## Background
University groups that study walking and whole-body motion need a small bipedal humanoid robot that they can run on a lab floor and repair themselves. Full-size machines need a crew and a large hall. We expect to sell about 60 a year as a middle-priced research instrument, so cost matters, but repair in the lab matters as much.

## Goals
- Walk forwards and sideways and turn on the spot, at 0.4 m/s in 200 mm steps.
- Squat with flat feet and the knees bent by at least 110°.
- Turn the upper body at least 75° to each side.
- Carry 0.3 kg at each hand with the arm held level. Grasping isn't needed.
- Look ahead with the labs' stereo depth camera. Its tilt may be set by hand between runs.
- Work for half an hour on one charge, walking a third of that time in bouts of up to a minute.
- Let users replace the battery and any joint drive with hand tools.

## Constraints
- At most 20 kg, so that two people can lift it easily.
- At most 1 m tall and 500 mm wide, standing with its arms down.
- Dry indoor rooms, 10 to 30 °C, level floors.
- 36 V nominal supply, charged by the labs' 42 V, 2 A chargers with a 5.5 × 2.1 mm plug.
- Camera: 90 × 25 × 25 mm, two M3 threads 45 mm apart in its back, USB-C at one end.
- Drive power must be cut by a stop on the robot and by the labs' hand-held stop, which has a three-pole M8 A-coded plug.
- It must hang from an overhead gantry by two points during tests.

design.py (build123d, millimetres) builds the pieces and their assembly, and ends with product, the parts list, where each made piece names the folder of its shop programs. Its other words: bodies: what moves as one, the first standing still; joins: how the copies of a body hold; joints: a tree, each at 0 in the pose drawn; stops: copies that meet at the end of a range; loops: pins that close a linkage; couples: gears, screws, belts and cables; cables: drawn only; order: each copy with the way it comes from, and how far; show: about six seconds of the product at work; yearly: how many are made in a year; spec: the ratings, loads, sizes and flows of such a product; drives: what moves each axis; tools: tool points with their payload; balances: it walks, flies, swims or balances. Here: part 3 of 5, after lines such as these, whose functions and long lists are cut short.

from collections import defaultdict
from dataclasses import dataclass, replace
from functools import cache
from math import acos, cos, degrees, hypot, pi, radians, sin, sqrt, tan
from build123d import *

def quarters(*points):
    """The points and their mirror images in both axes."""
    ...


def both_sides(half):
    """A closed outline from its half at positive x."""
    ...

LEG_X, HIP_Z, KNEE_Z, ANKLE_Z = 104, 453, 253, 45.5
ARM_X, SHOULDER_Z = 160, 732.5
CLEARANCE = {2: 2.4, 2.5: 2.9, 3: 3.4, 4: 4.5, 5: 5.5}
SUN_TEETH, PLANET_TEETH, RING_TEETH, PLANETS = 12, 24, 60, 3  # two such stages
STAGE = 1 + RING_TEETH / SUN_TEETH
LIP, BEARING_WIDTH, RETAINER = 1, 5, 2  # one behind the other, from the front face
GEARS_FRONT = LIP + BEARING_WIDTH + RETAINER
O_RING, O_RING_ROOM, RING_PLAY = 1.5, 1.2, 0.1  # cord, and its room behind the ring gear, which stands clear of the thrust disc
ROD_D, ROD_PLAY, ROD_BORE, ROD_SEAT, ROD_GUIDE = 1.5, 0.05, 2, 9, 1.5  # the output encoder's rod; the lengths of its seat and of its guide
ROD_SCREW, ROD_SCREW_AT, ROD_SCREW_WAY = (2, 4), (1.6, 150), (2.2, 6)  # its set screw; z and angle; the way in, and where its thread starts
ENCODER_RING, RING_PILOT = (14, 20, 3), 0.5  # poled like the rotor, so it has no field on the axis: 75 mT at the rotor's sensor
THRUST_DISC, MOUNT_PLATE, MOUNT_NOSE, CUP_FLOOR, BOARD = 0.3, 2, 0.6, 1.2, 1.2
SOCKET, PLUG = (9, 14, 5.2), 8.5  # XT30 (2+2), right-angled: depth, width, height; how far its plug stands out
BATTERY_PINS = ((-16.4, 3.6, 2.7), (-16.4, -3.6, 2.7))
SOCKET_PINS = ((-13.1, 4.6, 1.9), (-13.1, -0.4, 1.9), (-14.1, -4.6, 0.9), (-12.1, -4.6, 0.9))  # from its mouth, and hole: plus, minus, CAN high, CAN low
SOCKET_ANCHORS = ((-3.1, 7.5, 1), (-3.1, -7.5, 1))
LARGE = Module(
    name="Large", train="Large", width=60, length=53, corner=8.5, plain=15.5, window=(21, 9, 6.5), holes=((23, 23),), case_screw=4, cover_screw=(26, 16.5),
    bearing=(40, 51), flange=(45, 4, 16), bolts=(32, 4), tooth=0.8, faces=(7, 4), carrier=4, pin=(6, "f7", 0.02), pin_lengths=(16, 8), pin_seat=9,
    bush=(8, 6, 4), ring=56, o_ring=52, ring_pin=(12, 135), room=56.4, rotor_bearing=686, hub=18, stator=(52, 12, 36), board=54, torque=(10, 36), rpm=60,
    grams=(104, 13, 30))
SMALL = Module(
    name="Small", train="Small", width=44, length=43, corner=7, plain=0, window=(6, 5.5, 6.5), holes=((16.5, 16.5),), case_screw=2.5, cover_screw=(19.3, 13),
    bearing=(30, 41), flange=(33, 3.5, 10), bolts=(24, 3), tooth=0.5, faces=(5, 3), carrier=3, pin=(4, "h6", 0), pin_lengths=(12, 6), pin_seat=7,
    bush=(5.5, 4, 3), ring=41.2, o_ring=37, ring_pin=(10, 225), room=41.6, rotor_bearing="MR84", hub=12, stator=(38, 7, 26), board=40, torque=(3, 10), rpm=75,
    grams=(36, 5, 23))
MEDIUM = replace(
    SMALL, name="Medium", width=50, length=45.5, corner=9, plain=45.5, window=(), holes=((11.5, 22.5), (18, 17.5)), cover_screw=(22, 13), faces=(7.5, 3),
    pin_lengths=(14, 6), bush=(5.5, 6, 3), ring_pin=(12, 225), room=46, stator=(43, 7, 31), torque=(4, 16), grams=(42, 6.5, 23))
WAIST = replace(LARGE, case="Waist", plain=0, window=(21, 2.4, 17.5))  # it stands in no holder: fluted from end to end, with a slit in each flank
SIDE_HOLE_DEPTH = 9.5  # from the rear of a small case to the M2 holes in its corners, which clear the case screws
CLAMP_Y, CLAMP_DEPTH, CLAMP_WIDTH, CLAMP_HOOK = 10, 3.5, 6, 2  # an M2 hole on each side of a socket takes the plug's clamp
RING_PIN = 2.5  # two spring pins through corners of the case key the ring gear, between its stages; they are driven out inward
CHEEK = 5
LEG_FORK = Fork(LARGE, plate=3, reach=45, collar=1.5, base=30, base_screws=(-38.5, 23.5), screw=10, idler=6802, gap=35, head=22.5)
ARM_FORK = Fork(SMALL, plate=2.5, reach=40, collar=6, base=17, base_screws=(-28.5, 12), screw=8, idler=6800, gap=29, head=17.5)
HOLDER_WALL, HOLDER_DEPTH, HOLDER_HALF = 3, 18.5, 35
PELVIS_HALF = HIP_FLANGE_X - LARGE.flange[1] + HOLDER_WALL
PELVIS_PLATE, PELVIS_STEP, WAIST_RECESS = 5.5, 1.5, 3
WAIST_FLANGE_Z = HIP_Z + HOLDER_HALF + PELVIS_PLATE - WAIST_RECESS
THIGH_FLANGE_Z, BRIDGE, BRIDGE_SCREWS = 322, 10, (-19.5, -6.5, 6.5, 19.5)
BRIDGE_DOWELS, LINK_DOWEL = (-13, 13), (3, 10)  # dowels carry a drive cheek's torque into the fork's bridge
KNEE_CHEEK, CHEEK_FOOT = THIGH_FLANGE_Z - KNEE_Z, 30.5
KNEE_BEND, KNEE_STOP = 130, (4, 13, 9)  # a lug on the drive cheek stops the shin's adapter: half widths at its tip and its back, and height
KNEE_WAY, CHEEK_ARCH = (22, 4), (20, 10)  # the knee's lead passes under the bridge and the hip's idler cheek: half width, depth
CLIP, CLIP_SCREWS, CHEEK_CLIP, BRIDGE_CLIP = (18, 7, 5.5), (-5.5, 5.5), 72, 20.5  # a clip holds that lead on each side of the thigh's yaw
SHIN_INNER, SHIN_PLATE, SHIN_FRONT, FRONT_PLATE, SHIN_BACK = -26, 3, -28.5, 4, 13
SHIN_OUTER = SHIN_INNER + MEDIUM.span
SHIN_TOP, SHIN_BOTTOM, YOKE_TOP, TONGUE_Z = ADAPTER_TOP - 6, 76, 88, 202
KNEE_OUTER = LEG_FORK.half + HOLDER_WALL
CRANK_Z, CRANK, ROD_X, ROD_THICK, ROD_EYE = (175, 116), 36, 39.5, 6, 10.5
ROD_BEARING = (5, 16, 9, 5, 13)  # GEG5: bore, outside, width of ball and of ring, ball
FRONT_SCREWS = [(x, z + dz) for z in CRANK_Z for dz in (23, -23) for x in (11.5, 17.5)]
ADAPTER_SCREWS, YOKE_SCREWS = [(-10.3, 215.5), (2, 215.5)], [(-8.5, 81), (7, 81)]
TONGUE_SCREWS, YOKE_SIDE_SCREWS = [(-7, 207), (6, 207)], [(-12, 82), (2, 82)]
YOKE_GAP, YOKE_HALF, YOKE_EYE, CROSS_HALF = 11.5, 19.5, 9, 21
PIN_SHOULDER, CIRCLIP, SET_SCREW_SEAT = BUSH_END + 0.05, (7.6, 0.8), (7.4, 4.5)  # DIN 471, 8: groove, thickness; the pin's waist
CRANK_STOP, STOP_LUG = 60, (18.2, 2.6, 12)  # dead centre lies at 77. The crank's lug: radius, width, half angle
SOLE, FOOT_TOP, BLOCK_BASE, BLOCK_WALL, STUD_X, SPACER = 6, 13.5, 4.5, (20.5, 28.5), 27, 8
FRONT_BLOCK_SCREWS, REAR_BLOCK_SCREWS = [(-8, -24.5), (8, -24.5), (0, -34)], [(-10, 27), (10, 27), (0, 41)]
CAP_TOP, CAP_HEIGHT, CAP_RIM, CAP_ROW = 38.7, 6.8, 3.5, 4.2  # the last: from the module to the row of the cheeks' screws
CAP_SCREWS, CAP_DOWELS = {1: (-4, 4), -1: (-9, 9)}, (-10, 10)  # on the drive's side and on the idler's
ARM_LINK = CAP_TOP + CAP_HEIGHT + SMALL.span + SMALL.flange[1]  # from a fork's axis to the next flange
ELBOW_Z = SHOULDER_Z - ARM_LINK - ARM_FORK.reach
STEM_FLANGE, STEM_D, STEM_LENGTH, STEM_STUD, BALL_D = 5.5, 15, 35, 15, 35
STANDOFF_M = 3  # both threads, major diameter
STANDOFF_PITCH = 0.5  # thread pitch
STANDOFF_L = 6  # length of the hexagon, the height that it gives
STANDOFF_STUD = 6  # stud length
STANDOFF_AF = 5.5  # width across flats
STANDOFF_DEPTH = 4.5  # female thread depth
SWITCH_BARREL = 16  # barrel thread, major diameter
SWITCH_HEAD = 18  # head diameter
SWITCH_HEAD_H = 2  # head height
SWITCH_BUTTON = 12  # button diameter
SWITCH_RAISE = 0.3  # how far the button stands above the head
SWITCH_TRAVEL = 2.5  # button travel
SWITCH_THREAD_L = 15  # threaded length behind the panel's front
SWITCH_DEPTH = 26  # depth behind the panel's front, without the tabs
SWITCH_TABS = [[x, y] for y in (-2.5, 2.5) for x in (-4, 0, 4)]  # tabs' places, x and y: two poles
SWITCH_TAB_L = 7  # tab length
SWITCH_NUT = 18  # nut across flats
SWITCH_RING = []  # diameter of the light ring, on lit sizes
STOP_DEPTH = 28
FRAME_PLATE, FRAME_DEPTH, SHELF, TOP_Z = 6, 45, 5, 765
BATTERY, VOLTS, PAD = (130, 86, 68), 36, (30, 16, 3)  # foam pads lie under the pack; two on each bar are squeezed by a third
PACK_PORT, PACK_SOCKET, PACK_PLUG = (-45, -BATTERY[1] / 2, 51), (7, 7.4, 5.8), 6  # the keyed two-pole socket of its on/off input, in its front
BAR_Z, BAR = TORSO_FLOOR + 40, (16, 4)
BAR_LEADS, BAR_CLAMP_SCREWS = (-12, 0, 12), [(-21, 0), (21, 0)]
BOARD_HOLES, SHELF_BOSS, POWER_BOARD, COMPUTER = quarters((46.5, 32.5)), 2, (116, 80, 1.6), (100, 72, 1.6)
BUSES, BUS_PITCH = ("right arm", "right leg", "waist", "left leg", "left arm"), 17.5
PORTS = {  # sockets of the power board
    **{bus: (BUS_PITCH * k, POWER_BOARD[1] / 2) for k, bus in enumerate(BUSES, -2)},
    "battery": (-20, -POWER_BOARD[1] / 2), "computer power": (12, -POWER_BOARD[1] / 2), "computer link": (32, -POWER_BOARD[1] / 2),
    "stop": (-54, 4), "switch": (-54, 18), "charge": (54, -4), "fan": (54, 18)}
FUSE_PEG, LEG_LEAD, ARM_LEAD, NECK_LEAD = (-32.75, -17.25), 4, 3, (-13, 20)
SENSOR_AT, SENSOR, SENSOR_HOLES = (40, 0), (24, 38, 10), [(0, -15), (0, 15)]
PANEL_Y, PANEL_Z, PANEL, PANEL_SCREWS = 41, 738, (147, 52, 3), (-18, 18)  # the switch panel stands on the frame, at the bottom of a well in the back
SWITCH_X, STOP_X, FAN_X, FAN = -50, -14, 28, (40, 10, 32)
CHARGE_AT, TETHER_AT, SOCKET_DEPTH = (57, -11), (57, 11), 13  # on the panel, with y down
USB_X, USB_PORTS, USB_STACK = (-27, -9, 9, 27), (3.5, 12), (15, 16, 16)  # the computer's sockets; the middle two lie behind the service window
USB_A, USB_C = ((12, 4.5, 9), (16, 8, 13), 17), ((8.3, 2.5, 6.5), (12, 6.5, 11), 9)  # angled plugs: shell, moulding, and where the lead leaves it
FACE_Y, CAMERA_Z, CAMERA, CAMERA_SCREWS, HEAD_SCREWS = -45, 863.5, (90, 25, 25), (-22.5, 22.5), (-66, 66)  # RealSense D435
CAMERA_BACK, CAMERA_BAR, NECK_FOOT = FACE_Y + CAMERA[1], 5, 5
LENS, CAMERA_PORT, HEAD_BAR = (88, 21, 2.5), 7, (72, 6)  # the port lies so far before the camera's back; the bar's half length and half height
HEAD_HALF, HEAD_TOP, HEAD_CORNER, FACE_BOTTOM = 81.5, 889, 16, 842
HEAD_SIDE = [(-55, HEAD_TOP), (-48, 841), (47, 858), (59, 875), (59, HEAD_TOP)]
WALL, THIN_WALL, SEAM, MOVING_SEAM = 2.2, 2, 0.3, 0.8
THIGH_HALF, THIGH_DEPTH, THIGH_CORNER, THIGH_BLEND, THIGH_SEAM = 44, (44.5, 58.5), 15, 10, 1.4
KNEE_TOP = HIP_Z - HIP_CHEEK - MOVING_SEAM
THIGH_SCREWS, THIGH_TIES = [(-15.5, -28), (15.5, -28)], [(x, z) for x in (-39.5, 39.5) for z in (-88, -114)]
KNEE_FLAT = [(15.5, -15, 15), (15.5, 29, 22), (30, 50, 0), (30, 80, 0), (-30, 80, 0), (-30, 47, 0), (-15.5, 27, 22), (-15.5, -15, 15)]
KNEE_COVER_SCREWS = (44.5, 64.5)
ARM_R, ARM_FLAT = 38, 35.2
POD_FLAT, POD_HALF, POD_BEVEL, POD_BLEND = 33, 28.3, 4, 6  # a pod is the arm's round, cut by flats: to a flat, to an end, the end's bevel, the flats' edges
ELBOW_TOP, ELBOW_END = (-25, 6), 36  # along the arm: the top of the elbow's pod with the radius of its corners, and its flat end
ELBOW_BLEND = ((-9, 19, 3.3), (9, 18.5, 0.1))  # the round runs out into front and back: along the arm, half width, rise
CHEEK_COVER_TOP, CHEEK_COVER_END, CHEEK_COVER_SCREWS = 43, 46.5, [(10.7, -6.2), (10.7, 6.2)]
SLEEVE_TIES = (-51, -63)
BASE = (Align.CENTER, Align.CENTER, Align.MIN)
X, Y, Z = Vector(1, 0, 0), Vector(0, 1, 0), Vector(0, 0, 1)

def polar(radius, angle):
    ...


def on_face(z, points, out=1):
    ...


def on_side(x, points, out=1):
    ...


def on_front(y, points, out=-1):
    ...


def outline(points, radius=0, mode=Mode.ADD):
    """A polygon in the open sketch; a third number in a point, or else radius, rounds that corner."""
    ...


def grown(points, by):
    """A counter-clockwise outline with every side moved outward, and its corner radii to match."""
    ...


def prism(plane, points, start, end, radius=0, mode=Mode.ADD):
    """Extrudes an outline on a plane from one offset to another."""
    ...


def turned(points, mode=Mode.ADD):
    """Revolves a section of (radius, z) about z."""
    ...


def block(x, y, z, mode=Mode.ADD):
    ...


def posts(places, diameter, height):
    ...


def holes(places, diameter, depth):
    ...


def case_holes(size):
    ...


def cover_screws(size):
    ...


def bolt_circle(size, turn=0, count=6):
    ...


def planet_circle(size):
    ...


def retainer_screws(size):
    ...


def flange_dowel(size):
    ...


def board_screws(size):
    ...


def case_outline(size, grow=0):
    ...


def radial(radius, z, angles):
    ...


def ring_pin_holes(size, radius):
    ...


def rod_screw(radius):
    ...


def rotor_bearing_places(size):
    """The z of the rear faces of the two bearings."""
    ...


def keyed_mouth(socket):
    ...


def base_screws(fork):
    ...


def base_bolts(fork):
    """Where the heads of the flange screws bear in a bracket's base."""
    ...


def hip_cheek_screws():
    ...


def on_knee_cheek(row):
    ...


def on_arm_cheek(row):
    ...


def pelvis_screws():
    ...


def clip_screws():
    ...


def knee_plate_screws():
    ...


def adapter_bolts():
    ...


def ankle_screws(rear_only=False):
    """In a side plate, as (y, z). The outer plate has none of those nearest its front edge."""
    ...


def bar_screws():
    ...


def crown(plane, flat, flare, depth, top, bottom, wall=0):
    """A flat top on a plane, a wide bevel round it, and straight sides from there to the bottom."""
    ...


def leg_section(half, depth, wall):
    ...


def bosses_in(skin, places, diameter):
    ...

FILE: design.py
@cache
def knee_skin(wall=0):
    """The outer half of the left knee, from the knee's centre."""
    with BuildPart() as body:
        prism(Plane.XY, leg_section(THIGH_HALF + 1.1, THIGH_DEPTH[0] - 0.5, wall), -40, KNEE_TOP - KNEE_Z)
        with BuildPart(mode=Mode.PRIVATE) as flank:
            add(crown(Plane.YZ, KNEE_FLAT, 15.5, 5.5, THIGH_HALF + 1, 0, wall))
            prism(Plane.YZ, grown([(0, 85), (-47, 85), (-47, 35), (-27, 15), (0, 15)], -wall), 0, 39.5 - wall)  # the rim runs up into the brow
        add(flank.part, mode=Mode.INTERSECT)
        if not wall:
            prism(Plane.XZ, both_sides([(32.5, -50), (32.5, 33, 4)]), -50, 50, mode=Mode.SUBTRACT)
            block((-1, 32.5), (0, 50), (0, 80), Mode.SUBTRACT)  # the back is open for the shin
    return body.part


def knee_cover_screws(y):
    x = LEG_FORK.gap + CHEEK / 2
    return [place for side in (1, -1) for place in on_front(side * y, [(x, z) for z in KNEE_COVER_SCREWS], side)]


@cache
def knee_half():
    with BuildPart() as half:
        add(knee_skin())
        add(knee_skin(WALL), mode=Mode.SUBTRACT)
        add(bosses_in(knee_skin(WALL / 2), knee_cover_screws(CHEEK_FOOT), 8))
        holes(knee_cover_screws(50), CLEARANCE[2.5], 50 - CHEEK_FOOT)
        holes(knee_cover_screws(50), 5.4, 50 - CHEEK_FOOT - 1.5)
    return half.part


@cache
def behind_knee():
    """The room of a rear cover. It meets the front one along the edge of the flank's flat."""
    with BuildPart() as room:
        block((0, 60), (0, 60), (-50, 75))
        prism(Plane.YZ, KNEE_FLAT, LEG_FORK.gap + CHEEK + SEAM, 60, mode=Mode.SUBTRACT)
    return room.part


def make_knee_cover():
    """Front and both flanks in one. It slides on from the front, over the cheeks."""
    with BuildPart() as cover:
        add(knee_half())
        add(behind_knee(), mode=Mode.SUBTRACT)
        mirror(about=Plane.YZ)
    return cover.part


def make_knee_rear_cover():
    """Closes one flank behind its cheek."""
    with BuildPart() as cover:
        add(knee_half())
        add(behind_knee(), mode=Mode.INTERSECT)
    return cover.part


def pod_screws(radius):
    z = ARM_FORK.half - SMALL.length + SIDE_HOLE_DEPTH
    return radial(radius, z, (45, -45))


def pod_fittings(skin):
    """The opening for the module and its plates, and two screws into the module's corners."""
    corner, half = SMALL.diagonal, SMALL.width / 2 + SEAM
    add(bosses_in(skin, pod_screws(corner), 7.5))
    holes(pod_screws(45), CLEARANCE[2], 45 - corner)
    holes(pod_screws(45), 4.6, 45 - corner - 2)
    for side in (1, -1):
        prism(Plane.XY, [(half, 5.7 - half), (half, half - 5.7), (half - 5.7, half), (-24, half), (-24, -half), (half - 5.7, -half)], side * 20, side * 45,
              mode=Mode.SUBTRACT)
        way = [(8, side * 20), (8, side * 26.5, 1), (17.5, side * 26.5, 3), (24, side * 20, 3), (24, side * 12), (16, side * 12)]
        prism(Plane.XY, way, -POD_HALF, -20, mode=Mode.SUBTRACT)  # the lead passes round the idler plate's corner


def pod(shape, wall):
    """Extrudes a sketch to both sides, and bevels both rims."""
    with BuildPart() as body:
        extrude(shape, POD_HALF - wall, both=True)
        chamfer([edge for rim in body.faces().filter_by(Axis.Z) for edge in rim.edges()], POD_BEVEL - 0.6 * wall)
    return body.part


@cache
def shoulder_skin(wall=0):
    with BuildSketch(mode=Mode.PRIVATE) as shape:
        Circle(ARM_R - wall)
        split(bisect_by=Plane.YZ.offset(POD_FLAT - wall), keep=Keep.BOTTOM)
        fillet(shape.vertices(), POD_BLEND - wall / 2)
    return pod(shape.sketch_local, wall)


def make_shoulder_cover():
    half = SMALL.width / 2 + SEAM
    with BuildPart() as cover:
        add(shoulder_skin())
        add(shoulder_skin(THIN_WALL), mode=Mode.SUBTRACT)
        pod_fittings(shoulder_skin(THIN_WALL / 2))
        block((-50, -20), (-half, half), (-40, 40), Mode.SUBTRACT)  # it slides on over the module
        prism(Plane.XY, [(0, 0), polar(60, 123), polar(60, -123)], -22, 0, mode=Mode.SUBTRACT)  # way of plugs, clamps and lead
    return cover.part


@cache
def elbow_skin(wall=0):
    top, (window, brow), flat = -ARM_FORK.reach - 2 + MOVING_SEAM, ELBOW_TOP, POD_FLAT - wall
    with BuildSketch(mode=Mode.PRIVATE) as shape:  # flat in front, behind and below, with the arm's round across the lower corners
        Circle(ARM_R - wall)
        Rectangle(ARM_R, 2 * ARM_R, align=(Align.MAX, Align.CENTER))
        outline(grown([(ELBOW_END, -POD_FLAT), (ELBOW_END, POD_FLAT), (window, POD_FLAT, brow), (window, -POD_FLAT, brow)], -wall), mode=Mode.INTERSECT)
        fillet([v for v in shape.vertices() if v.X > 1], POD_BLEND - wall / 2)
    radius, sunk_in = ARM_R - wall, flat - 0.4
    rows = [(x, sqrt(radius ** 2 - sunk_in ** 2), radius, radius) for x in (top, window - 2)]
    rows += [(x, half - wall, sunk_in + rise, half + 3 - wall) for x, half, rise in ELBOW_BLEND]
    with BuildPart(mode=Mode.PRIVATE) as cone:  # the upper arm's round runs out into the flat front and back
        for x, half, deep, wide in rows:
            with BuildSketch(Plane.YZ.offset(x)):
                with BuildLine():
                    for k in (1, -1):
                        ThreePointArc((k * sunk_in, -k * half), (k * deep, 0), (k * sunk_in, k * half))
                        ThreePointArc((k * sunk_in, k * half), (0, k * wide), (-k * sunk_in, k * half))
                make_face()
        loft(ruled=True)
        for side in (1, -1):
            block((window - wall, 20), (-50, 50), (side * (POD_HALF - wall), side * 50), Mode.SUBTRACT)
            block((-50, 20), (-50, 50), (side * (ARM_FLAT - wall), side * 50), Mode.SUBTRACT)
    with BuildPart() as body:
        add(pod(shape.sketch_local, wall))
        add(cone.part)
    return body.part


def make_elbow_cover():
    half, stub = SMALL.width / 2 + SEAM, ARM_FORK.gap + CHEEK - 0.5
    with BuildPart() as cover:
        add(elbow_skin())
        add(elbow_skin(THIN_WALL), mode=Mode.SUBTRACT)
        pod_fittings(elbow_skin(THIN_WALL / 2))
        block((-30, -20), (-half, half), (-POD_HALF, POD_HALF), Mode.SUBTRACT)
        block((-45, -20), (-7, 7), (-stub, stub), Mode.SUBTRACT)  # it slides on over the idler's stub and the flange's dowel
        block((-45, -20), (-14, 14), (0, ARM_FORK.gap + SEAM), Mode.SUBTRACT)
        clamp = SMALL.socket_mouth + PLUG + CLAMP_HOOK + 0.15
        block((-45, 0), (-clamp, clamp), (-20.4, -14), Mode.SUBTRACT)  # and over the plugs' clamps
    return cover.part


def make_cheek_cover():
    flat = [(-15, -15, 14.5), (60, -15, 0), (60, 15, 0), (-15, 15, 14.5)]
    cheek = ARM_FORK.gap + CHEEK
    with BuildPart() as cover:
        add(crown(Plane.XY, flat, 8, 5, CHEEK_COVER_TOP, ARM_FORK.gap))
        add(crown(Plane.XY, flat, 8, 5, CHEEK_COVER_TOP, ARM_FORK.gap, THIN_WALL), mode=Mode.SUBTRACT)
        block((CHEEK_COVER_END, 80), (-30, 30), (0, 50), Mode.SUBTRACT)
        posts(on_face(cheek, CHEEK_COVER_SCREWS), 7, CHEEK_COVER_TOP - cheek - 1)
        block((CHEEK_COVER_END - 1.5, CHEEK_COVER_END), (-15, 15), (cheek + SEAM, CHEEK_COVER_TOP - 1))
        holes(on_face(CHEEK_COVER_TOP, [(0, 0)]), 15.5, 0.7)
        holes(on_face(CHEEK_COVER_TOP, CHEEK_COVER_SCREWS), CLEARANCE[2], CHEEK_COVER_TOP - cheek)
        holes(on_face(CHEEK_COVER_TOP, CHEEK_COVER_SCREWS), 4.2, CHEEK_COVER_TOP - cheek - 4)
    return cover.part


@cache
def sleeve_skin(wall=0):
    """The front half of the upper arm, from the shoulder's centre."""
    top, bottom = -CHEEK_COVER_END - 1, 2 - ARM_LINK
    with BuildPart() as body:
        for z, depth in ((bottom, ARM_R - 4), (top, CHEEK_COVER_TOP)):  # the cheek cover's section runs on, and sinks into the round
            with BuildSketch(Plane.XY.offset(z)):
                outline(grown(both_sides([(15, -depth), (23, 5 - depth), (23, 0)]), -wall))
        loft(ruled=True)
        with Locations((0, 0, bottom)):
            Cylinder(ARM_R - wall, top - bottom, align=BASE)
        for side in (1, -1):  # a scoop and a flat on each flank clear the torso
            prism(Plane.XZ, [(side * (x - wall), z) for x, z in ((33, -30), (33, -54), (ARM_FLAT, -59), (ARM_FLAT, -100), (45, -100), (45, -30))], -40, 40,
                  mode=Mode.SUBTRACT)
        block((-50, 50), (0, 50), (-100, 0), Mode.SUBTRACT)
    return body.part


def sleeve_ties(side):
    return [(side * 27.5, z) for z in SLEEVE_TIES]


def make_sleeve():
    """Half of the upper arm's cover; the other half is the same, turned round. Its ribs lie on the module's corners and under its front."""
    front, top = SMALL.flange[1] - ARM_LINK, -CHEEK_COVER_END - 1
    with BuildPart() as cover:
        add(sleeve_skin())
        add(sleeve_skin(THIN_WALL), mode=Mode.SUBTRACT)
        for low, high in ((front - 1.5, front), (-71, -69)):
            with BuildPart(mode=Mode.PRIVATE) as rib:
                block((-50, 50), (-50, 0), (low, high))
                add(sleeve_skin(THIN_WALL / 2), mode=Mode.INTERSECT)
                if high == front:
                    holes(on_face(front, [(0, 0)]), SMALL.flange[0] + 3, 2)
                else:
                    prism(Plane.XY, case_outline(SMALL), low, high, mode=Mode.SUBTRACT)
                prism(Plane.XY, both_sides([(10, -32), (10, -23.5)]), low, high, 4, Mode.SUBTRACT)
            add(rib.part)
        add(bosses_in(sleeve_skin(THIN_WALL / 2), on_front(0, sleeve_ties(1) + sleeve_ties(-1)), 7))
        for side in (1, -1):  # tabs shield the cap
            prism(Plane.YZ, [(0, top), (-16, top), (-12, top + 3), (-10, top + 10.5), (0, top + 10.5)], side * 31, side * 33)
        holes(on_front(-50, sleeve_ties(1)), 2.5, 50)
        holes(on_front(-50, sleeve_ties(1)), 5, 50 - 3)
        holes(on_front(0, sleeve_ties(-1), 1), 1.7, 9)
    return cover.part


@cache
def head_skin(wall=0):
    side = grown([(y, z + 5 * (z == HEAD_TOP)) for y, z in HEAD_SIDE], -wall)
    with BuildPart() as body:
        prism(Plane.YZ, [(-80, 900), (-80, side[1][1] - 5.7), *side[2:]] if wall else side, wall - HEAD_HALF, HEAD_HALF - wall)
        fillet([e for e in body.edges() if abs(e.center().X) > 1 and e.center().Z < 870 and e.center().Y > -45], 4 - wall)
        prism(Plane.XZ, grown(both_sides([(HEAD_HALF + 0.01, 800, 0), (HEAD_HALF + 0.01, HEAD_TOP, HEAD_CORNER)]), -wall), -80, 80, mode=Mode.INTERSECT)
    return body.part


def make_head_shell():
    back = CAMERA_BACK + CAMERA_BAR
    screws = [(x, CAMERA_Z) for x in HEAD_SCREWS]
    with BuildPart() as shell:
        add(head_skin())
        add(head_skin(THIN_WALL), mode=Mode.SUBTRACT)
        block((6 - HEAD_HALF, HEAD_HALF - 6), (-70, -24), (830, 860), Mode.SUBTRACT)  # the floor stops short of the face
        block((-19, 19), (-70, 32), (830, 862), Mode.SUBTRACT)  # slot for the neck
        for x, z in screws:  # jaws grip the bracket's bar, and webs tie them to roof and flank
            out, jaw = x / abs(x), HEAD_BAR[1] + 3
            block((x - 6, x + 6), (CAMERA_BACK + 0.5, back + 3), (z - jaw, z + jaw))
            block((x - 6, x + 6), (CAMERA_BACK, back), (z - HEAD_BAR[1] - 0.1, z + HEAD_BAR[1] + 0.1), Mode.SUBTRACT)
            posts(on_front(back, [(x, z)], 1), 11, 30)
            block((x - 1.5, x + 1.5), (back, back + 30), (z, HEAD_TOP - 1))
            block((x, out * (HEAD_HALF - 1)), (back, back + 30), (z - 1.5, z + 1.5))
        holes(on_front(back + 3, screws, 1), CLEARANCE[3], 3)
        holes(on_front(70, screws, 1), 6.5, 70 - back - 3)
    return shell.part


def make_face_panel():
    half, screws = HEAD_HALF - THIN_WALL - SEAM, [(x, CAMERA_Z) for x in HEAD_SCREWS]
    top = HEAD_TOP - THIN_WALL - SEAM
    shape = both_sides([(half, FACE_BOTTOM, 17), (half, top, HEAD_CORNER - THIN_WALL)])
    with BuildPart() as face:
        prism(Plane.XZ, shape, -FACE_Y - THIN_WALL, -FACE_Y)
        posts(on_front(FACE_Y + 1, screws, 1), 7, CAMERA_BACK - FACE_Y - 1)
        with BuildSketch(Plane.XZ.offset(-FACE_Y)):
            with Locations((0, CAMERA_Z)):
                SlotOverall(LENS[0] + 1.5, LENS[1] + 1.5)
        extrude(amount=-3, mode=Mode.SUBTRACT)
        holes(on_front(CAMERA_BACK, screws, 1), 2.3, 12)
    return face.part


# ---------------------------------------------------------------- electrics in the torso and head

def make_battery():
    with BuildPart() as pack:
        Box(*BATTERY, align=BASE)
        fillet(pack.edges(), 3)
        prism(Plane(PACK_PORT, X, -Y), keyed_mouth(PACK_SOCKET), -PACK_SOCKET[2], 0, mode=Mode.SUBTRACT)
    return pack.part


def make_battery_pad():
    with BuildPart() as pad:
        Box(*PAD, align=BASE)
    return pad.part


def make_power_board():
    with BuildPart() as board:
        prism(Plane.XY, quarters((POWER_BOARD[0] / 2, POWER_BOARD[1] / 2)), 0, POWER_BOARD[2], 3)
        holes(on_face(POWER_BOARD[2], BOARD_HOLES), 3.2, POWER_BOARD[2])
        holes(on_face(POWER_BOARD[2], [FUSE_PEG]), 2.4, POWER_BOARD[2])
        for x, y, drill in SOCKET_PINS + SOCKET_ANCHORS:
            holes(on_face(POWER_BOARD[2], [(PORTS[bus][0] - y, PORTS[bus][1] + x) for bus in BUSES]), drill, POWER_BOARD[2])
        for x, y, drill in BATTERY_PINS:
            holes(on_face(POWER_BOARD[2], [(PORTS["battery"][0] + y, PORTS["battery"][1] - x)]), drill, POWER_BOARD[2])
    return board.part


def make_computer():
    length, width, top = COMPUTER
    with BuildPart() as computer:
        prism(Plane.XY, quarters((length / 2, width / 2)), 0, top, 3)
        block((-25, 25), (-24, 16), (top, top + 5))  # heat sink
        with Locations((0, -4, top + 5)), GridLocations(4.4, 1, 12, 1):
            Box(1.2, 40, 14, align=BASE)
        (across, deep, high), (shell, thick, length_in) = USB_STACK, USB_A[0]
        for x in USB_X:
            block((x - across / 2, x + across / 2), (width / 2 - deep, width / 2), (top, top + high))
            for z in USB_PORTS if x != USB_X[1] else ():
                block((x - shell / 2, x + shell / 2), (width / 2 - length_in - 0.5, width / 2), (top + z - thick / 2, top + z + thick / 2), Mode.SUBTRACT)
        block((USB_X[1] - 5.9, USB_X[1] + 5.9), (width / 2 - 13, width / 2), (top + 3, top + 10), Mode.SUBTRACT)  # network
        holes(on_face(top, BOARD_HOLES), 3.2, top)
    return computer.part


def make_usb_plug(sizes):
    """Angled: it goes in along -z, and its lead leaves along x."""
    (shell, thick, length), (width, height, out), neck = sizes
    with BuildPart() as plug:
        block((-shell / 2, shell / 2), (-thick / 2, thick / 2), (-length, 0))
        prism(Plane.XY, quarters((width / 2, height / 2)), 0, out, 2)
        posts(on_side(0, [(0, out - 5)]), 5.5, neck)
    return plug.part


def make_standoff():
    up, down = (Align.CENTER, Align.CENTER, Align.MIN), (Align.CENTER, Align.CENTER, Align.MAX)
    with BuildPart() as standoff:
        Cylinder(0.59 * STANDOFF_AF, STANDOFF_L, align=up)
        chamfer(standoff.edges().filter_by(GeomType.CIRCLE), 0.08 * STANDOFF_AF)  # turned ends, which cut the hexagon's corners
        with BuildSketch():
            RegularPolygon(STANDOFF_AF / 2, 6, major_radius=False, rotation=30)
        extrude(amount=STANDOFF_L, mode=Mode.INTERSECT)
        with Locations((0, 0, STANDOFF_L)):
            Cylinder(STANDOFF_M / 2, STANDOFF_DEPTH, align=down, mode=Mode.SUBTRACT)  # female thread, at its major diameter
        Cylinder(STANDOFF_M / 2 - 0.65 * STANDOFF_PITCH, 1.5 * STANDOFF_PITCH, align=down)  # undercut
        with Locations((0, 0, -1.5 * STANDOFF_PITCH)):
            Cylinder(STANDOFF_M / 2, STANDOFF_STUD - 1.5 * STANDOFF_PITCH, align=down)  # stud
        chamfer(standoff.edges().group_by(Axis.Z)[0], 0.6 * STANDOFF_PITCH)
    return standoff.part


def make_sensor():
    width, length, height = SENSOR
    with BuildPart() as sensor:
        prism(Plane.XY, quarters((width / 2, length / 2)), 0, 2, 3)
        block((-width / 2, width / 2), (-11, 11), (2, height))
        holes(on_face(2, SENSOR_HOLES), CLEARANCE[3], 2)
    return sensor.part


def make_camera():
    """From the middle of its back, looking along z."""
    width, depth, height = CAMERA
    with BuildPart() as camera:
        with BuildSketch():
            SlotOverall(width, height)
        extrude(amount=depth - LENS[2])
        with BuildSketch():
            SlotOverall(*LENS[:2])
        extrude(amount=depth)
        fillet(camera.edges().group_by(Axis.Z)[-1], 1)
        holes(on_face(0, [(x, 0) for x in CAMERA_SCREWS], -1), 3, 4)
        shell, thick, length = USB_C[0]
        block((-width / 2, length + 0.5 - width / 2), (-shell / 2, shell / 2), (CAMERA_PORT - thick / 2, CAMERA_PORT + thick / 2), Mode.SUBTRACT)
    return camera.part


def make_fan():
    width, thick, pitch = FAN
    with BuildPart() as fan:
        with BuildSketch():
            RectangleRounded(width, width, 3)
            Circle(width / 2 - 1, mode=Mode.SUBTRACT)
            Circle(10)
            with PolarLocations(14, 7):
                Rectangle(11, 3, rotation=20)
        extrude(amount=thick)
        holes(on_face(thick, quarters((pitch / 2, pitch / 2))), 3.5, thick)
    return fan.part


def make_switch_body():
    with BuildPart() as body:
        with Locations((0, 0, SWITCH_HEAD_H / 2)):
            Cylinder(SWITCH_HEAD / 2, SWITCH_HEAD_H)
        chamfer(body.edges().sort_by(Axis.Z)[-1], 0.8)
        with Locations((0, 0, -SWITCH_THREAD_L / 2)):
            Cylinder(SWITCH_BARREL / 2, SWITCH_THREAD_L)
        with Locations((0, 0, -SWITCH_DEPTH / 2)):
            Cylinder(SWITCH_BARREL / 2 - 1, SWITCH_DEPTH)  # plastic switch block
        with Locations(*[(x, y, -SWITCH_DEPTH - SWITCH_TAB_L / 2) for x, y in SWITCH_TABS]):
            Box(0.5, 2.2 if SWITCH_BARREL < 14 else 2.8, SWITCH_TAB_L)
        with Locations(*[Location((x, y, -SWITCH_DEPTH - SWITCH_TAB_L + 2), (0, 90, 0)) for x, y in SWITCH_TABS]):
            Cylinder(0.6, 1, mode=Mode.SUBTRACT)
        for ring in SWITCH_RING:  # light ring round the button
            with Locations((0, 0, SWITCH_HEAD_H)):
                Cylinder(ring / 2, 0.5, mode=Mode.SUBTRACT)
        with Locations((0, 0, SWITCH_HEAD_H - 2.6 - SWITCH_TRAVEL)):
            Cylinder(SWITCH_BUTTON / 2 + 0.1, 9, align=(Align.CENTER, Align.CENTER, Align.MIN), mode=Mode.SUBTRACT)
    return body.part


def make_switch_button():
    with BuildPart() as button:
        with Locations((0, 0, SWITCH_HEAD_H - 2.5)):
            Cylinder(SWITCH_BUTTON / 2, 2.5 + SWITCH_RAISE, align=(Align.CENTER, Align.CENTER, Align.MIN))
        fillet(button.edges().sort_by(Axis.Z)[-1], 0.25)
    return button.part


def make_switch_nut():
    with BuildPart() as nut:
        with BuildSketch(Plane.XY.offset(-PANEL[2])):
            RegularPolygon(SWITCH_NUT / 2, 6, major_radius=False)
            Circle(SWITCH_BARREL / 2 + 0.04, mode=Mode.SUBTRACT)
        extrude(amount=-3)
    return nut.part


def make_stop_button():
    """The panel's face is z = 0."""
    collar, rise, threaded = 20, 5, 10
    with BuildPart() as button:
        turned([(0, -STOP_DEPTH), (7, -STOP_DEPTH), (7, -threaded), (8, -threaded), (8, 0), (collar / 2, 0), (collar / 2, rise), (0, rise)])
    return button.part


def make_stop_head():
    with BuildPart() as head:
        turned([(0, 5), (6.5, 5), (6.5, 13), (15, 13, 1.5), (15, 27, 6), (0, 27)])
    return head.part


def make_charge_socket():
    with BuildPart() as socket:
        turned([(0, -SOCKET_DEPTH), (3.25, -SOCKET_DEPTH), (3.25, -8), (4, -8), (4, 0), (5, 0), (5, 2), (2.8, 2), (2.8, -6), (0, -6)])
    return socket.part


def make_tether_socket():
    """M8, with sleeve contacts, in series with the stop button: a hand-held stop on a lead plugs in here. The panel's face is z = 0."""
    with BuildPart() as socket:
        turned([(0, -SOCKET_DEPTH), (3.25, -SOCKET_DEPTH), (3.25, -9), (4, -9), (4, 0), (5.5, 0), (5.5, 8), (4, 8), (4, 2), (0, 2)])
    return socket.part


def make_bridging_plug():
    """Closes the stop loop while no hand-held stop is in use."""
    with BuildPart() as plug:
        turned([(0, 3), (3.5, 3), (4, 3.5), (4, 8), (5, 8), (5, 19, 1), (0, 19)])
    return plug.part


def make_nut(thread, flats, height, insert=0):
    with BuildPart() as nut:
        with BuildSketch():
            RegularPolygon(flats / 2, 6, major_radius=False)
            Circle(thread / 2, mode=Mode.SUBTRACT)
        extrude(amount=height)
        if insert:
            turned([(thread / 2, height), (0.47 * flats, height), (0.47 * flats, height + insert / 2), (0.4 * flats, height + insert),
                    (thread / 2, height + insert)])
    return nut.part


# ---------------------------------------------------------------- where every copy sits, and when it goes on

PLACES, BODIES, MODULES = defaultdict(list), defaultdict(list, pelvis=[]), {}
JOINS, JOINTS, STOPS, LOOPS, COUPLES, DRIVES = [], [], [], [], [], []


def xyz(vector):
    return [round(v, 3) + 0.0 for v in Vector(vector)]


def point(place, *at):
    return xyz((place * Pos(*at)).position)


def way(place, direction=Z):
    return xyz((place * Pos(direction)).position - place.position)


def frame(at, z=Z, x=X):
    return Plane(Vector(at), x_dir=Vector(x), z_dir=Vector(z)).location


def put(piece, place, body):
    PLACES[piece].append(place)
    BODIES[body].append(copy := f"{piece}-{len(PLACES[piece])}")
    return copy


def copies(piece, shape):
    return [place * shape for place in PLACES[piece]]


def hinge(name, on, moves, at, axis, span=None, **more):
    JOINTS.append({"name": name, "type": "hinge", "on": on, "moves": moves, "at": xyz(at), "axis": xyz(axis), **({"range": list(span)} if span else {}), **more})


class Steps(list):
    """An order of assembly."""

    def add(self, names, direction=None, travel=30, **more):
        names = [names] if isinstance(names, str) else list(names)
        self.append({"put": names, **({"from": xyz(direction), "travel": travel} if self and direction is not None else {}), **more})

    def fit(self, piece, place, body, direction=None, travel=30):
        self.add(copy := put(piece, place, body), direction, travel)
        return copy

    def group(self, name, steps, direction=None, travel=80, **more):
        first = not self
        self.append({"group": name, "steps": steps})
        self.add("@" + name, None if first else direction, travel, **more)

    def screws(self, piece, base, places, body):
        """Drives screws or pins of one size; those that point the same way share a step."""
        ways, names = defaultdict(list), []
        for place in places:
            names.append(put(piece, base * place, body))
            ways[tuple(way(base * place))].append(names[-1])
        for direction, some in ways.items():
            self.add(some, direction, float(piece.rpartition("x")[2]) + 2)
        return names

    def pressed_bearing(self, number, place, seat, outer_body, inner_body, direction):
        rings = self.bearing(number, place, outer_body, inner_body, direction)
        JOINS.append([rings[0], seat, "press"])
        return rings[1]

    def bearing(self, number, place, outer_body, inner_body, direction, travel=15):
        rings = put(f"Bearing {number} outer ring", place, outer_body), put(f"Bearing {number} inner ring", place, inner_body)
        self.add(rings, direction, travel)
        return rings


def sunk(thread, length):
    return f"Countersunk screw M{thread}x{length}"


def cap(thread, length):
    return f"Cap screw M{thread}x{length}"


def socket_place(size, place, angle):
    return place * Rot(0, 0, angle) * Pos(size.socket_mouth, 0, size.board_z) * Rot(180, 0, 0)


def plug_in(steps, piece, place, socket, body):
    JOINS.append([steps.fit(piece, place, body, way(place, X), 10), socket, "press"])  # pushed in by hand, and gripped by its contacts


def usb_plug(steps, piece, place, socket, body):
    JOINS.append([steps.fit(piece, place, body, way(place), 12), socket, "press"])  # gripped by the socket's springs


def dowel(diameter, length):
    return f"Dowel {diameter}x{length}"


def planets(steps, size, joint, inner, first):
    """The three planets of a stage, each with its bush pressed in."""
    name, z = (f"{size.train} first planet", size.first_z) if first else (f"{size.name} planet", size.second_z)
    length, wheels = size.bush[1 + first], []
    for k, at in enumerate(planet_circle(size), 1 + first * PLANETS):
        body, place, wheel = f"{joint} planet {k}", inner * Pos(*at, z) * Rot(0, 0, 180 / PLANET_TEETH), Steps()
        wheels.append(wheel.fit(name, place, body))
        bush = wheel.fit(f"Planet bush {size.pin[0]}x{length}", place * Pos(0, 0, size.faces[first] - length), body, way(inner), 8)
        JOINS.append([bush, wheels[-1], "press"])
        steps.group(body, wheel, way(inner, -Z), size.length + 5)
    return wheels

def joint_module(size, joint, place, case, output, forward, key, plugs):
    """Builds one module between its two bodies. The output turns about forward as the joint's value rises, and has its dowel toward key.

    plugs: for each socket in use, the way it looks and the side of its clamp.
    """
    steps, train, axis = Steps(), size.train, Vector(way(place))
    sign, shared = round(axis.dot(forward)), LARGE if train == LARGE.name else SMALL
    MODULES[joint] = size, place, case
    inner, rotor, carrier = frame(place.position, axis, axis.cross(key)), f"{joint} rotor", f"{joint} carrier"
    level = lambda z, x=0, y=0: inner * Pos(x, y, z)
    deep, peg = size.length + 5, size.dowel[0]

    housing, cartridge = steps.fit(f"{size.case or size.name} housing", place, case), Steps()
    flange = cartridge.fit(f"{train} output flange", inner, output)
    cartridge.add([put(f"{train} output bearing {name} ring", level(-LIP - BEARING_WIDTH), body) for name, body in (("outer", case), ("inner", output))], -axis, 12)
    pins = [cartridge.fit(dowel(peg, 2 * peg), level(size.flange[1] - peg, *flange_dowel(size)[0]), output, axis, 6)]
    pins += [put(f"{size.name} output pin", level(size.pin_seat - size.pin_lengths[0] - GEARS_FRONT, *at), output) for at in planet_circle(size)]
    cartridge.add(pins[1:], -axis, 12)
    cartridge.fit(f"{train} retaining ring", level(-GEARS_FRONT), output, -axis, 12)
    cartridge.screws(sunk(2.5, 6), inner, on_face(-GEARS_FRONT, retainer_screws(size), -1), output)
    steps.group(f"{joint} output", cartridge, axis, 20)
    steps.fit(f"{train} bearing shim", level(-LIP), case, axis, 12)
    steps.fit(f"{size.name} bearing cap", place, case, axis, 12)
    steps.screws(sunk(2, 6), place, on_face(0, cover_screws(size)), case)
    ring = steps.fit(f"{size.name} ring gear", place, case, -axis, deep)
    ring_pins = steps.screws(f"Spring pin {RING_PIN}x{size.ring_pin[0]}", place, ring_pin_holes(size, size.diagonal), case)
    steps.fit(f"{train} O-ring", level(size.ring_z + O_RING_ROOM / 2), case, -axis, deep)
    second = planets(steps, size, joint, inner, first=False)

    first_stage = Steps()
    disc = first_stage.fit(f"{train} carrier", level(size.carrier_z), carrier)
    sun = first_stage.fit(f"{size.name} sun", level(size.carrier_z), carrier, axis, 12)
    first_pins = [put(f"{train} carrier pin", level(size.carrier_z + size.carrier - size.pin_lengths[1], *at), carrier) for at in planet_circle(size)]
    first_stage.add(first_pins, -axis, 10)
    steps.group(f"{joint} first stage", first_stage, -axis, deep)
    first = planets(steps, size, joint, inner, first=True)
    steps.fit(f"{train} thrust disc", level(size.disc_z), case, -axis, deep)

    motor = Steps()
    mount = motor.fit(f"{size.name} motor mount", place, case)
    (front, rear), spindle = rotor_bearing_places(size), Steps()  # the front bearing goes on its shaft first, while an anvil reaches both
    shaft = spindle.fit(f"{train} rotor shaft", level(size.first_z - shared.first_z), rotor)
    bearings = [spindle.bearing(size.rotor_bearing, level(front), case, rotor, -axis, 25)]
    motor.group(f"{joint} spindle", spindle, axis, 25)
    bearings.append(motor.bearing(size.rotor_bearing, level(rear), case, rotor, -axis, 25))
    bell = Steps()
    cup = bell.fit(f"{size.name} rotor cup", inner, rotor)
    guide = bell.fit(f"{train} rod guide", level(size.cup_z), rotor, -axis, 5)
    magnets = bell.fit(f"{size.name} rotor magnets", level(size.stator_z), rotor, -axis, 15)
    rotor_magnet = bell.fit("Encoder ring magnet", level(size.stator_z - ENCODER_RING[2]), rotor, -axis, 5)
    motor.group(f"{joint} bell", bell, -axis, 30)
    stator = motor.fit(f"{size.name} stator", place * Pos(0, 0, size.stator_z), case, -axis, 30)
    steps.group(f"{joint} motor", motor, -axis, deep)

    feeler = Steps()  # with its set screw loose it draws out to the rear, and frees motor, suns and planets
    rod = feeler.fit(f"{size.name} encoder rod", level(size.rod_z), output)
    rod_magnet = feeler.fit("Encoder rod magnet", level(size.rod_z), output, -axis, 5)
    steps.group(f"{joint} encoder", feeler, -axis, deep + 5)
    lock = inner * rod_screw(ROD_D / 2 + ROD_SCREW[1])[0]
    steps.fit("Set screw M2x4", lock, output, way(lock), size.flange[0] / 2 + 2)

    driver = Steps()
    board = driver.fit(f"{train} driver board", place * Pos(0, 0, size.board_z), case)
    sockets = {angle: put("Module socket", socket_place(size, place, angle), case) for angle in (0, 180)}
    driver.add(sockets.values(), -axis, 10)
    motor_socket = driver.fit("Motor socket", place * Pos(0, size.motor_socket, size.board_z + BOARD), case, axis, 5)
    driver.fit(f"{size.name} rear cover", place, case, -axis, 12)
    driver.screws("Pan screw M2x6", place, on_face(size.board_z + BOARD, board_screws(size)), case)
    steps.group(f"{joint} driver", driver, -axis, 15)
    steps.screws(sunk(2, 6), place, on_face(-size.span, cover_screws(size), -1), case)
    for out, side in plugs:
        angle = 0 if out.dot(Vector(way(place, X))) > 0 else 180
        plug_in(steps, "Ankle plug" if size is MEDIUM else "Module plug", socket_place(size, place, angle), sockets[angle], case)
        if side:
            beside = frame(point(place, 0, 0, CLAMP_DEPTH - size.length), out.cross(side), out)
            steps.fit(f"{size.name} plug clamp", beside, case, out, 10)
            steps.screws(sunk(2, 10), beside, on_side(size.socket_mouth + PLUG + CLAMP_HOOK, [(CLAMP_Y, 0)]), case)

    JOINS.extend([a, b, "press"] for a, b in [
        (sun, disc), (cup, shaft), (guide, cup), *((pin, housing) for pin in ring_pins),
        *((pin, flange) for pin in pins), *((pin, disc) for pin in first_pins), *((b[0], mount) for b in bearings)])
    JOINS.extend([b[1], shaft, "press"] for b in bearings)  # a push fit, shut in between shoulder and cup
    JOINS.extend([a, b, "glue"] for a, b in [(stator, mount), (magnets, cup), (rotor_magnet, cup), (rod_magnet, rod)])
    JOINS.extend([socket, board, "solder"] for socket in (*sockets.values(), motor_socket))

    # Each stage gives 1 + 60/12. Every ratio below is against the body that carries the follower.
    hinge(rotor, case, rotor, place.position, axis)
    hinge(carrier, output, carrier, place.position, axis)
    for k, at in enumerate(planet_circle(size) * 2, 1):
        hinge(f"{joint} planet {k}", output if k <= PLANETS else carrier, f"{joint} planet {k}", point(inner, *at, 0), axis)
    COUPLES.extend({"follows": f"{joint} planet {k}", "drive": joint, "ratio": -sign * RING_TEETH / PLANET_TEETH, "between": [planet, ring]}
                   for k, planet in enumerate(second, 1))
    COUPLES.append({"follows": carrier, "drive": f"{joint} planet 1", "ratio": -PLANET_TEETH / SUN_TEETH, "between": [sun, second[0]]})
    COUPLES.extend({"follows": f"{joint} planet {k}", "drive": joint, "ratio": -sign * STAGE * RING_TEETH / PLANET_TEETH, "between": [planet, ring]}
                   for k, planet in enumerate(first, PLANETS + 1))
    COUPLES.append({"follows": rotor, "drive": joint, "ratio": sign * STAGE ** 2, "between": [shaft, first[0]]})
    DRIVES.append({"joint": joint, "by": [stator, magnets], "rated": size.torque[0], "peak": size.torque[1], "speed": 6 * size.rpm, "brake": False})
    return steps


def driven(size, joint, place, parent, child, axis, span, key, plugs, at=None, turned_round=False, **more):
    """A module and its joint. The case belongs to the parent, or, turned round, to the child."""
    hinge(joint, parent, child, at or place.position, axis, span, **more)
    case, output = (child, parent) if turned_round else (parent, child)
    return joint_module(size, joint, place, case, output, -axis if turned_round else axis, key, plugs)


def hold(steps, place, body, piece="Module holder"):
    steps.fit(piece, place, body, way(place), 25)
    steps.screws(sunk(4, 12), place, on_face(HOLDER_WALL, case_holes(LARGE)), body)


def plated(fork, name, place, joint, body, child, axis, span, plugs, **more):
    """A module between its face plate and its idler plate; returns the steps and that plate."""
    size, top = fork.size, fork.half + fork.plate
    steps = driven(size, joint, place * Pos(0, 0, fork.half) * Rot(0, 0, 90), body, child, axis, span, Vector(way(place)).cross(Z), plugs,
                   place.position, **more)
    steps.fit(f"{name} face plate", place, body, way(place), 15)
    steps.screws(sunk(size.case_screw, fork.screw + 2), place, on_face(top, case_holes(size)), body)
    idler = steps.fit(f"{name} idler plate", place, body, way(place, -Z), 15)
    steps.screws(sunk(size.case_screw, fork.screw + 2), place, on_face(-top, case_holes(size), -1), body)
    return steps, idler


def bracket(order, fork, name, place, body, group, steps):
    """Bolts a bracket's base to a flange, and slides a plated module onto it."""
    size, top, along = fork.size, fork.half + fork.plate, way(place, X)
    order.fit(f"{name} bracket base", place, body, along, 10)
    order.screws(cap(size.bolts[1], 16), place, base_bolts(fork), body)
    order.group(group, steps, along, 40)
    order.screws(sunk(size.case_screw, fork.screw), place, on_face(top, base_screws(fork)) + on_face(-top, base_screws(fork), -1), body)


def cheeks(order, fork, name, place, idler, body, idler_body):
    """Returns the drive cheek."""
    outer, size = fork.gap + CHEEK, fork.size
    drive = order.fit(f"{name} drive cheek", place, body, way(place), 12)
    order.screws(sunk(4, 16) if fork is LEG_FORK else sunk(3, 14), place, on_face(outer, bolt_circle(size)), body)
    steps = Steps()
    cheek = steps.fit(f"{name} idler cheek", place, body)
    inner = steps.pressed_bearing(fork.idler, place * Pos(0, 0, -outer), cheek, body, idler_body, way(place, -Z))
    JOINS.append([inner, idler, "press"])
    order.group(f"{cheek} with bearing", steps, way(place, -Z), 12)
    return drive


def lead_clip(order, place, body):
    order.fit("Lead clip", place, body, way(place), 10)
    order.screws(sunk(2, 10), place, clip_screws(), body)


def cheek_screws(order, fork, piece, place, points, body, idler_points=None):
    outer = fork.gap + CHEEK
    order.screws(piece, place, on_face(outer, points) + on_face(-outer, idler_points or points, -1), body)


def cheek_dowels(order, fork, place, points, bridge, body):
    """They go through the drive cheek, and are pressed into the bridge behind it."""
    pins = [put(dowel(*LINK_DOWEL), place * at, body) for at in on_face(fork.gap + CHEEK - LINK_DOWEL[1], points)]
    order.add(pins, way(place), LINK_DOWEL[1] + 2)
    JOINS.extend([pin, bridge, "press"] for pin in pins)


def ankle(order, s, side, base):
    """The yoke and the foot. Pitch and roll are driven through the rods."""
    shin, cross, foot, hand = f"{side} shin", f"{side} cross", f"{side} foot", side.capitalize()
    centre, flip = base.position + Z * ANKLE_Z, lambda points: [(s * x, y) for x, y in points]
    hinge(f"{side} ankle pitch", shin, cross, centre, X, (-30, 45))
    hinge(f"{side} ankle roll", cross, foot, centre, -s * Y, (-20, 20))  # at pitch -20 to 25; the controller tapers it to 12 at -30 and to 6 at 45
    steps = Steps()
    yoke = steps.fit(f"{hand} ankle yoke", base, shin)
    for k in (1, -1):
        JOINS.append([steps.fit("Ankle bush", frame(centre + X * k * YOKE_GAP, -k * X, Y), shin, -k * X, 8), yoke, "press"])
    barrel = steps.fit("Ankle cross", frame(centre, Y, X), cross, -Z, 25)
    pin = steps.fit("Ankle pin", frame(centre, -s * X, Y), cross, -s * X, 45)
    steps.screws("Set screw M4x6", Pos(centre), on_face(-SET_SCREW_SEAT[0] / 2 - 6, [(0, 0)], -1), cross)
    JOINS.append([steps.fit("Circlip", frame(centre + X * s * (PIN_SHOULDER + 0.05), s * X, Y), cross, s * X, 5), pin, "snap"])
    order.group(f"{side} yoke", steps, -Z, 20)
    order.screws(sunk(3, 10), base, on_side(s * (SHIN_OUTER + SHIN_PLATE), YOKE_SIDE_SCREWS, s), shin)
    for k, end in ((-1, "front"), (1, "rear")):
        steps = Steps()
        pivot = steps.fit(f"{hand} {end} block", base, foot)
        inner = steps.pressed_bearing(688, frame(centre + Y * k * CROSS_HALF, k * Y), pivot, foot, cross, -k * Y)
        JOINS.append([inner, barrel, "press"])  # a push fit against the trunnion's shoulder
        order.group(f"{side} {end} block", steps, k * Y, 12)
    plate = order.fit("Foot plate", base, foot, -Z, 10)
    order.screws(sunk(4, 16), base, on_face(SOLE, flip(FRONT_BLOCK_SCREWS + REAR_BLOCK_SCREWS), -1), foot)
    JOINS.append([order.fit("Sole", base, foot, -Z, 10), plate, "glue"])


def push_rod(order, s, side, base, level, z, k):
    """A crank and its rod; k is 1 if the crank points back."""
    crank, rod, foot, out = f"{side} {level} crank", f"{side} {level} rod", f"{side} foot", s * X
    place = frame(base.position + Vector(s * (SHIN_OUTER + MEDIUM.flange[1]), 0, z), out, k * Y)
    order.fit("Crank", place, crank, out, 10)
    order.screws(sunk(3, 12), place, on_face(6.5, bolt_circle(MEDIUM, 60, 3)), crank)
    low, high = (frame(base.position + Vector(s * ROD_X, k * CRANK, height), out, Z) for height in (ANKLE_Z, z))
    steps = Steps()
    bar = steps.fit("Long rod" if k > 0 else "Short rod", low, rod)
    for eye, body in ((low, foot), (high, crank)):
        steps.add([ring := put("Rod bearing ring", eye, rod), put("Rod bearing ball", eye, body)], out, 12)
        JOINS.append([ring, bar, "press"])
    half = ROD_BEARING[2] / 2
    order.fit("Rod spacer", low * Pos(0, 0, -half - SPACER), foot, out, 10)
    order.group(rod, steps, out, 12)
    order.screws("Low head screw M5x25", low, on_face(half, [(0, 0)]), foot)
    order.screws("Low head screw M5x16", high, on_face(half, [(0, 0)]), crank)
    JOINTS.append({"name": rod, "type": "ball", "on": crank, "moves": rod, "at": xyz(high.position), "axis": xyz(Z)})
    LOOPS.append({"between": [rod, foot], "type": "ball", "at": xyz(low.position), "axis": xyz(X)})


def shin(s, side, base, knee):
    body, hand, out = f"{side} shin", side.capitalize(), s * X
    flip, face = lambda points: [(s * x, y) for x, y in points], knee * Pos(0, 0, LEG_FORK.half)
    plugs = [(Z, -Y), (-Z, None)]  # the adapter keeps the lower plug in
    steps = driven(LARGE, f"{side} knee", face, f"{side} lower thigh", body, X, (0, KNEE_BEND), s * Y, plugs, knee.position,
                   turned_round=True, after={f"{side} ankle pitch": -30})  # 130 in a squat; the controller tapers it to 120 at ankle pitch 0 and to 98 at 45
    hold(steps, frame(face.position, out, -s * Y), body, "Knee holder")
    adapter = steps.fit(f"{hand} shin adapter", base, body, -Z, 10)
    steps.screws(sunk(4, 12), base, on_face(SHIN_TOP, flip(adapter_bolts()), -1), body)
    idler = steps.fit("Knee plate", knee, body, -out, 15)
    steps.screws(sunk(4, 12), knee, on_face(-KNEE_OUTER, case_holes(LARGE), -1), body)
    steps.screws(sunk(2.5, 8), knee, on_face(-KNEE_OUTER, knee_plate_screws(), -1), body)

    calf, inner, outer = Steps(), s * (SHIN_INNER - SHIN_PLATE), s * (SHIN_OUTER + SHIN_PLATE)
    calf.fit(f"{hand} shin outer plate", base, body)
    for level, z, k in zip(("upper", "lower"), CRANK_Z, (1, -1)):
        crank = f"{side} {level} crank"
        place = frame(base.position + Vector(s * SHIN_OUTER, 0, z), out, Y)
        module = driven(MEDIUM, crank, place, body, crank, X, (-CRANK_STOP, CRANK_STOP), -s * k * Z, [(-Y, None)])
        calf.group(crank, module, -out, 30)
    calf.screws(sunk(2.5, 10), base, on_side(outer, ankle_screws(True), s), body)
    calf.fit(f"{hand} shin inner plate", base, body, -out, 10)
    calf.screws(sunk(2.5, 10), base, on_side(inner, ankle_screws(), -s), body)
    steps.group(f"{side} calf", calf, -Z, 20)
    steps.screws(sunk(3, 10), base, on_side(outer, TONGUE_SCREWS, s) + on_side(inner, TONGUE_SCREWS, -s), body)
    ankle(steps, s, side, base)
    steps.fit(f"{hand} shin front plate", base, body, -Y, 10)
    steps.screws(sunk(4, 12), base, on_front(SHIN_FRONT - FRONT_PLATE, flip(ADAPTER_SCREWS + YOKE_SCREWS)), body)
    steps.screws(sunk(2.5, 8), base, on_front(SHIN_FRONT - FRONT_PLATE, flip(FRONT_SCREWS)), body)
    for level, z, k in zip(("upper", "lower"), CRANK_Z, (1, -1)):
        push_rod(steps, s, side, base, level, z, k)
    cheek = cheeks(steps, LEG_FORK, "Knee", knee, idler, f"{side} lower thigh", body)
    STOPS.append({"joint": f"{side} knee", "at": KNEE_BEND, "between": [adapter, cheek]})
    return steps


def leg(order, s, side):
    hip, thigh, lower, base = f"{side} hip", f"{side} thigh", f"{side} lower thigh", Pos(s * LEG_X, 0, 0)
    centre, knee = base * Pos(0, 0, HIP_Z), frame((s * LEG_X, 0, KNEE_Z), s * X, Z)
    place = frame(centre.position, -Y, s * X)
    steps, idler = plated(LEG_FORK, "Hip", place, f"{side} hip roll", hip, thigh, -s * Y, (-20, 60), [(Z, s * X), (-Z, -s * X)],
                          after={f"{side} shoulder roll": 45})  # the hanging hand is in the thigh's way
    bracket(order, LEG_FORK, "Hip", place, hip, f"{side} hip roll", steps)
    fork = frame(centre.position, -Y, -Z)
    cheeks(order, LEG_FORK, "Hip", fork, idler, thigh, hip)
    place = frame((s * LEG_X, 0, THIGH_FLANGE_Z + LARGE.flange[1]), -Z, s * X)
    steps = driven(LARGE, f"{side} thigh yaw", place, thigh, lower, s * Z, (-60, 60), -s * Y, [(X, -Y), (-X, -Y)])
    hold(steps, place, thigh)
    order.group(f"{side} thigh yaw", steps, -Z, 70)
    cheek_screws(order, LEG_FORK, sunk(4, 10), fork, hip_cheek_screws(), thigh)
    bridge = frame((s * LEG_X, 0, THIGH_FLANGE_Z), Z, s * X)
    tie = order.fit("Knee bridge", bridge, lower, -Z, 10)
    order.screws(sunk(4, 14), bridge, on_face(KNEE_WAY[1] - BRIDGE, bolt_circle(LARGE), -1), lower)
    lead_clip(order, centre * frame((0, LEG_FORK.gap + CHEEK, -CHEEK_CLIP), Y), thigh)
    lead_clip(order, base * frame((0, -BRIDGE_CLIP, THIGH_FLANGE_Z - BRIDGE + KNEE_WAY[1]), -Z), lower)
    order.group(f"{side} shin", shin(s, side, base, knee), -Z, 20)
    cheek_dowels(order, LEG_FORK, knee, on_knee_cheek(BRIDGE_DOWELS), tie, lower)
    cheek_screws(order, LEG_FORK, sunk(4, 12), knee, on_knee_cheek(BRIDGE_SCREWS), lower)

    for piece, k in (("Knee cover", -1), ("Knee rear cover", 1), ("Knee rear cover mirrored", 1)):
        order.fit(piece, Pos(knee.position), lower, k * Y, 90)
    for turn in (0, 180):
        order.screws(cap(2.5, 6), Pos(knee.position) * Rot(0, 0, turn), knee_cover_screws(CHEEK_FOOT + 1.5), lower)
    for end, k in (("front", -1), ("rear", 1)):
        order.fit(f"{side.capitalize()} thigh {end} cover", centre, thigh, k * Y, 60)
        order.screws(sunk(3, 25), centre, on_front(k * THIGH_DEPTH[1], THIGH_SCREWS, k), thigh)
    order.add([put("Lock nut M3", centre * frame((x, 4, z), Y), thigh) for x, z in THIGH_TIES], Y, 55)
    order.screws(cap(3, 14), centre, on_front(-4, THIGH_TIES), thigh)


def arm_link(steps, name, pod, place, idler, body, child, following, plugs):
    """The cover of a bracket's module, the fork on that module, and the next module under the fork."""
    steps.fit(pod, place, body, way(place, X), 70)
    steps.screws("Pan screw M2x6", place, pod_screws(SMALL.diagonal + 2), body)
    fork = frame(place.position, way(place), -Z)
    cheeks(steps, ARM_FORK, "Arm", fork, idler, child, body)
    rear = frame(place.position - Z * (CAP_TOP + CAP_HEIGHT), Z, way(place))
    below = driven(SMALL, name, frame(rear.position - Z * SMALL.span, -Z, way(place)), child, following, Z, (-90, 90), Z.cross(Vector(way(place))), plugs)
    tie = below.fit("Arm cap", rear, child, Z, 10)
    below.screws(sunk(2.5, 10), rear, on_face(CAP_RIM, case_holes(SMALL)), child)
    steps.group(name, below, -Z, 20)
    cheek_dowels(steps, ARM_FORK, fork, on_arm_cheek(CAP_DOWELS), tie, child)
    cheek_screws(steps, ARM_FORK, sunk(3, 12), fork, on_arm_cheek(CAP_SCREWS[1]), child, on_arm_cheek(CAP_SCREWS[-1]))
    for cover in (fork, fork * Rot(180, 0, 0)):
        steps.fit("Cheek cover", cover, child, way(cover), 15)
        steps.screws(cap(2, 8), cover, on_face(ARM_FORK.gap + CHEEK + 4, CHEEK_COVER_SCREWS), child)


def arm(order, s, side):
    """The arm is built on the bench, and then slid onto the shoulder's bracket."""
    shoulder, upper, elbow, fore, hand = (f"{side} {part}" for part in ("shoulder", "upper arm", "elbow", "forearm", "hand"))
    top, high, low = Pos(s * ARM_X, 0, SHOULDER_Z), frame((s * ARM_X, 0, SHOULDER_Z), Y, s * X), frame((s * ARM_X, 0, ELBOW_Z), X, -Z)
    steps, idler = plated(ARM_FORK, "Arm", high, f"{side} shoulder roll", shoulder, upper, -s * Y, (-1, 120),
                          [(Z, s * X), (-Z, -s * X)])  # the hanging arm lies against flank and hip
    arm_link(steps, f"{side} arm yaw", "Shoulder cover", high, idler, shoulder, upper, elbow, [(Y, s * X), (-Y, s * X)])
    for half in (top, top * Rot(0, 0, 180)):
        steps.fit("Arm sleeve", half, upper, way(half, -Y), 45)
    for half in (top, top * Rot(0, 0, 180)):
        steps.screws("Tapping screw 2.2x9.5", half, on_front(-3, sleeve_ties(1)), upper)
    module, idler = plated(ARM_FORK, "Arm", low, f"{side} elbow", elbow, fore, -X, (-25, 90), [(Y, -Z), (-Y, Z)])  # its covers meet at 93
    bracket(steps, ARM_FORK, "Arm", low, elbow, f"{side} elbow", module)
    arm_link(steps, f"{side} wrist", "Elbow cover", low, idler, elbow, fore, hand, [(-X, Y)])
    stem = frame((s * ARM_X, 0, ELBOW_Z - ARM_LINK), -Z, X)
    steps.fit("Hand stem", stem, hand, -Z, 10)
    steps.screws(cap(3, 8), stem, on_face(2.5, bolt_circle(SMALL)), hand)
    steps.fit("Hand ball", stem * Pos(0, 0, STEM_LENGTH), hand, -Z, 20)
    bracket(order, ARM_FORK, "Arm", high, shoulder, f"{side} arm", steps)


def pelvis(order):
    top, bottom = Pos(0, 0, HIP_Z + HOLDER_HALF), frame((0, 0, HIP_Z - HOLDER_HALF), -Z)
    order.fit("Pelvis bottom plate", bottom, "pelvis")
    for s, side in SIDES:
        place = frame((s * (PELVIS_HALF - HOLDER_WALL), 0, HIP_Z), s * X, -Y)
        steps = driven(LARGE, f"{side} hip pitch", place, "pelvis", f"{side} hip", X, (-100, 100), Y, [(Y, Z)], (s * LEG_X, 0, HIP_Z))
        hold(steps, place, "pelvis")
        order.group(f"{side} hip pitch", steps, Z, 20)
    order.screws(cap(4, 12), bottom, on_face(PELVIS_PLATE, pelvis_screws()), "pelvis")
    steps = driven(WAIST, "waist", frame((0, 0, WAIST_FLANGE_Z + LARGE.flange[1]), -Z, -Y), "pelvis", "torso", Z, (-90, 90), -Y, [(Y, X)], turned_round=True,
                   after={f"{side} shoulder roll": 12 for _, side in SIDES})  # the hands must clear the hips
    steps.fit("Pelvis top plate", top, "pelvis", -Z, 10)
    steps.screws(sunk(4, 12), top, on_face(-PELVIS_STEP, bolt_circle(LARGE), -1), "pelvis")
    order.group("waist", steps, Z, 20)
    order.screws(cap(4, 12), top, on_face(PELVIS_PLATE, pelvis_screws()), "pelvis")


def pads(steps, place, points, z, on):
    names = [put("Battery pad", place * Pos(x, y, z), "torso") for x, y in points]
    steps.add(names, way(place), 10)
    JOINS.extend([name, on, "glue"] for name in names)


def battery_bar(order, name, side):
    """Its pads cover the threads for the lead clamp."""
    place, steps = frame((0, side * FRAME_DEPTH, BAR_Z), side * Y), Steps()
    pads(steps, place * Rot(180, 0, 0), BAR_CLAMP_SCREWS, 0, steps.fit("Battery bar", place, "torso"))
    order.group(name, steps, side * Y, 10)
    order.screws(cap(3, 10), place, on_face(BAR[1], bar_screws()), "torso")
    return place
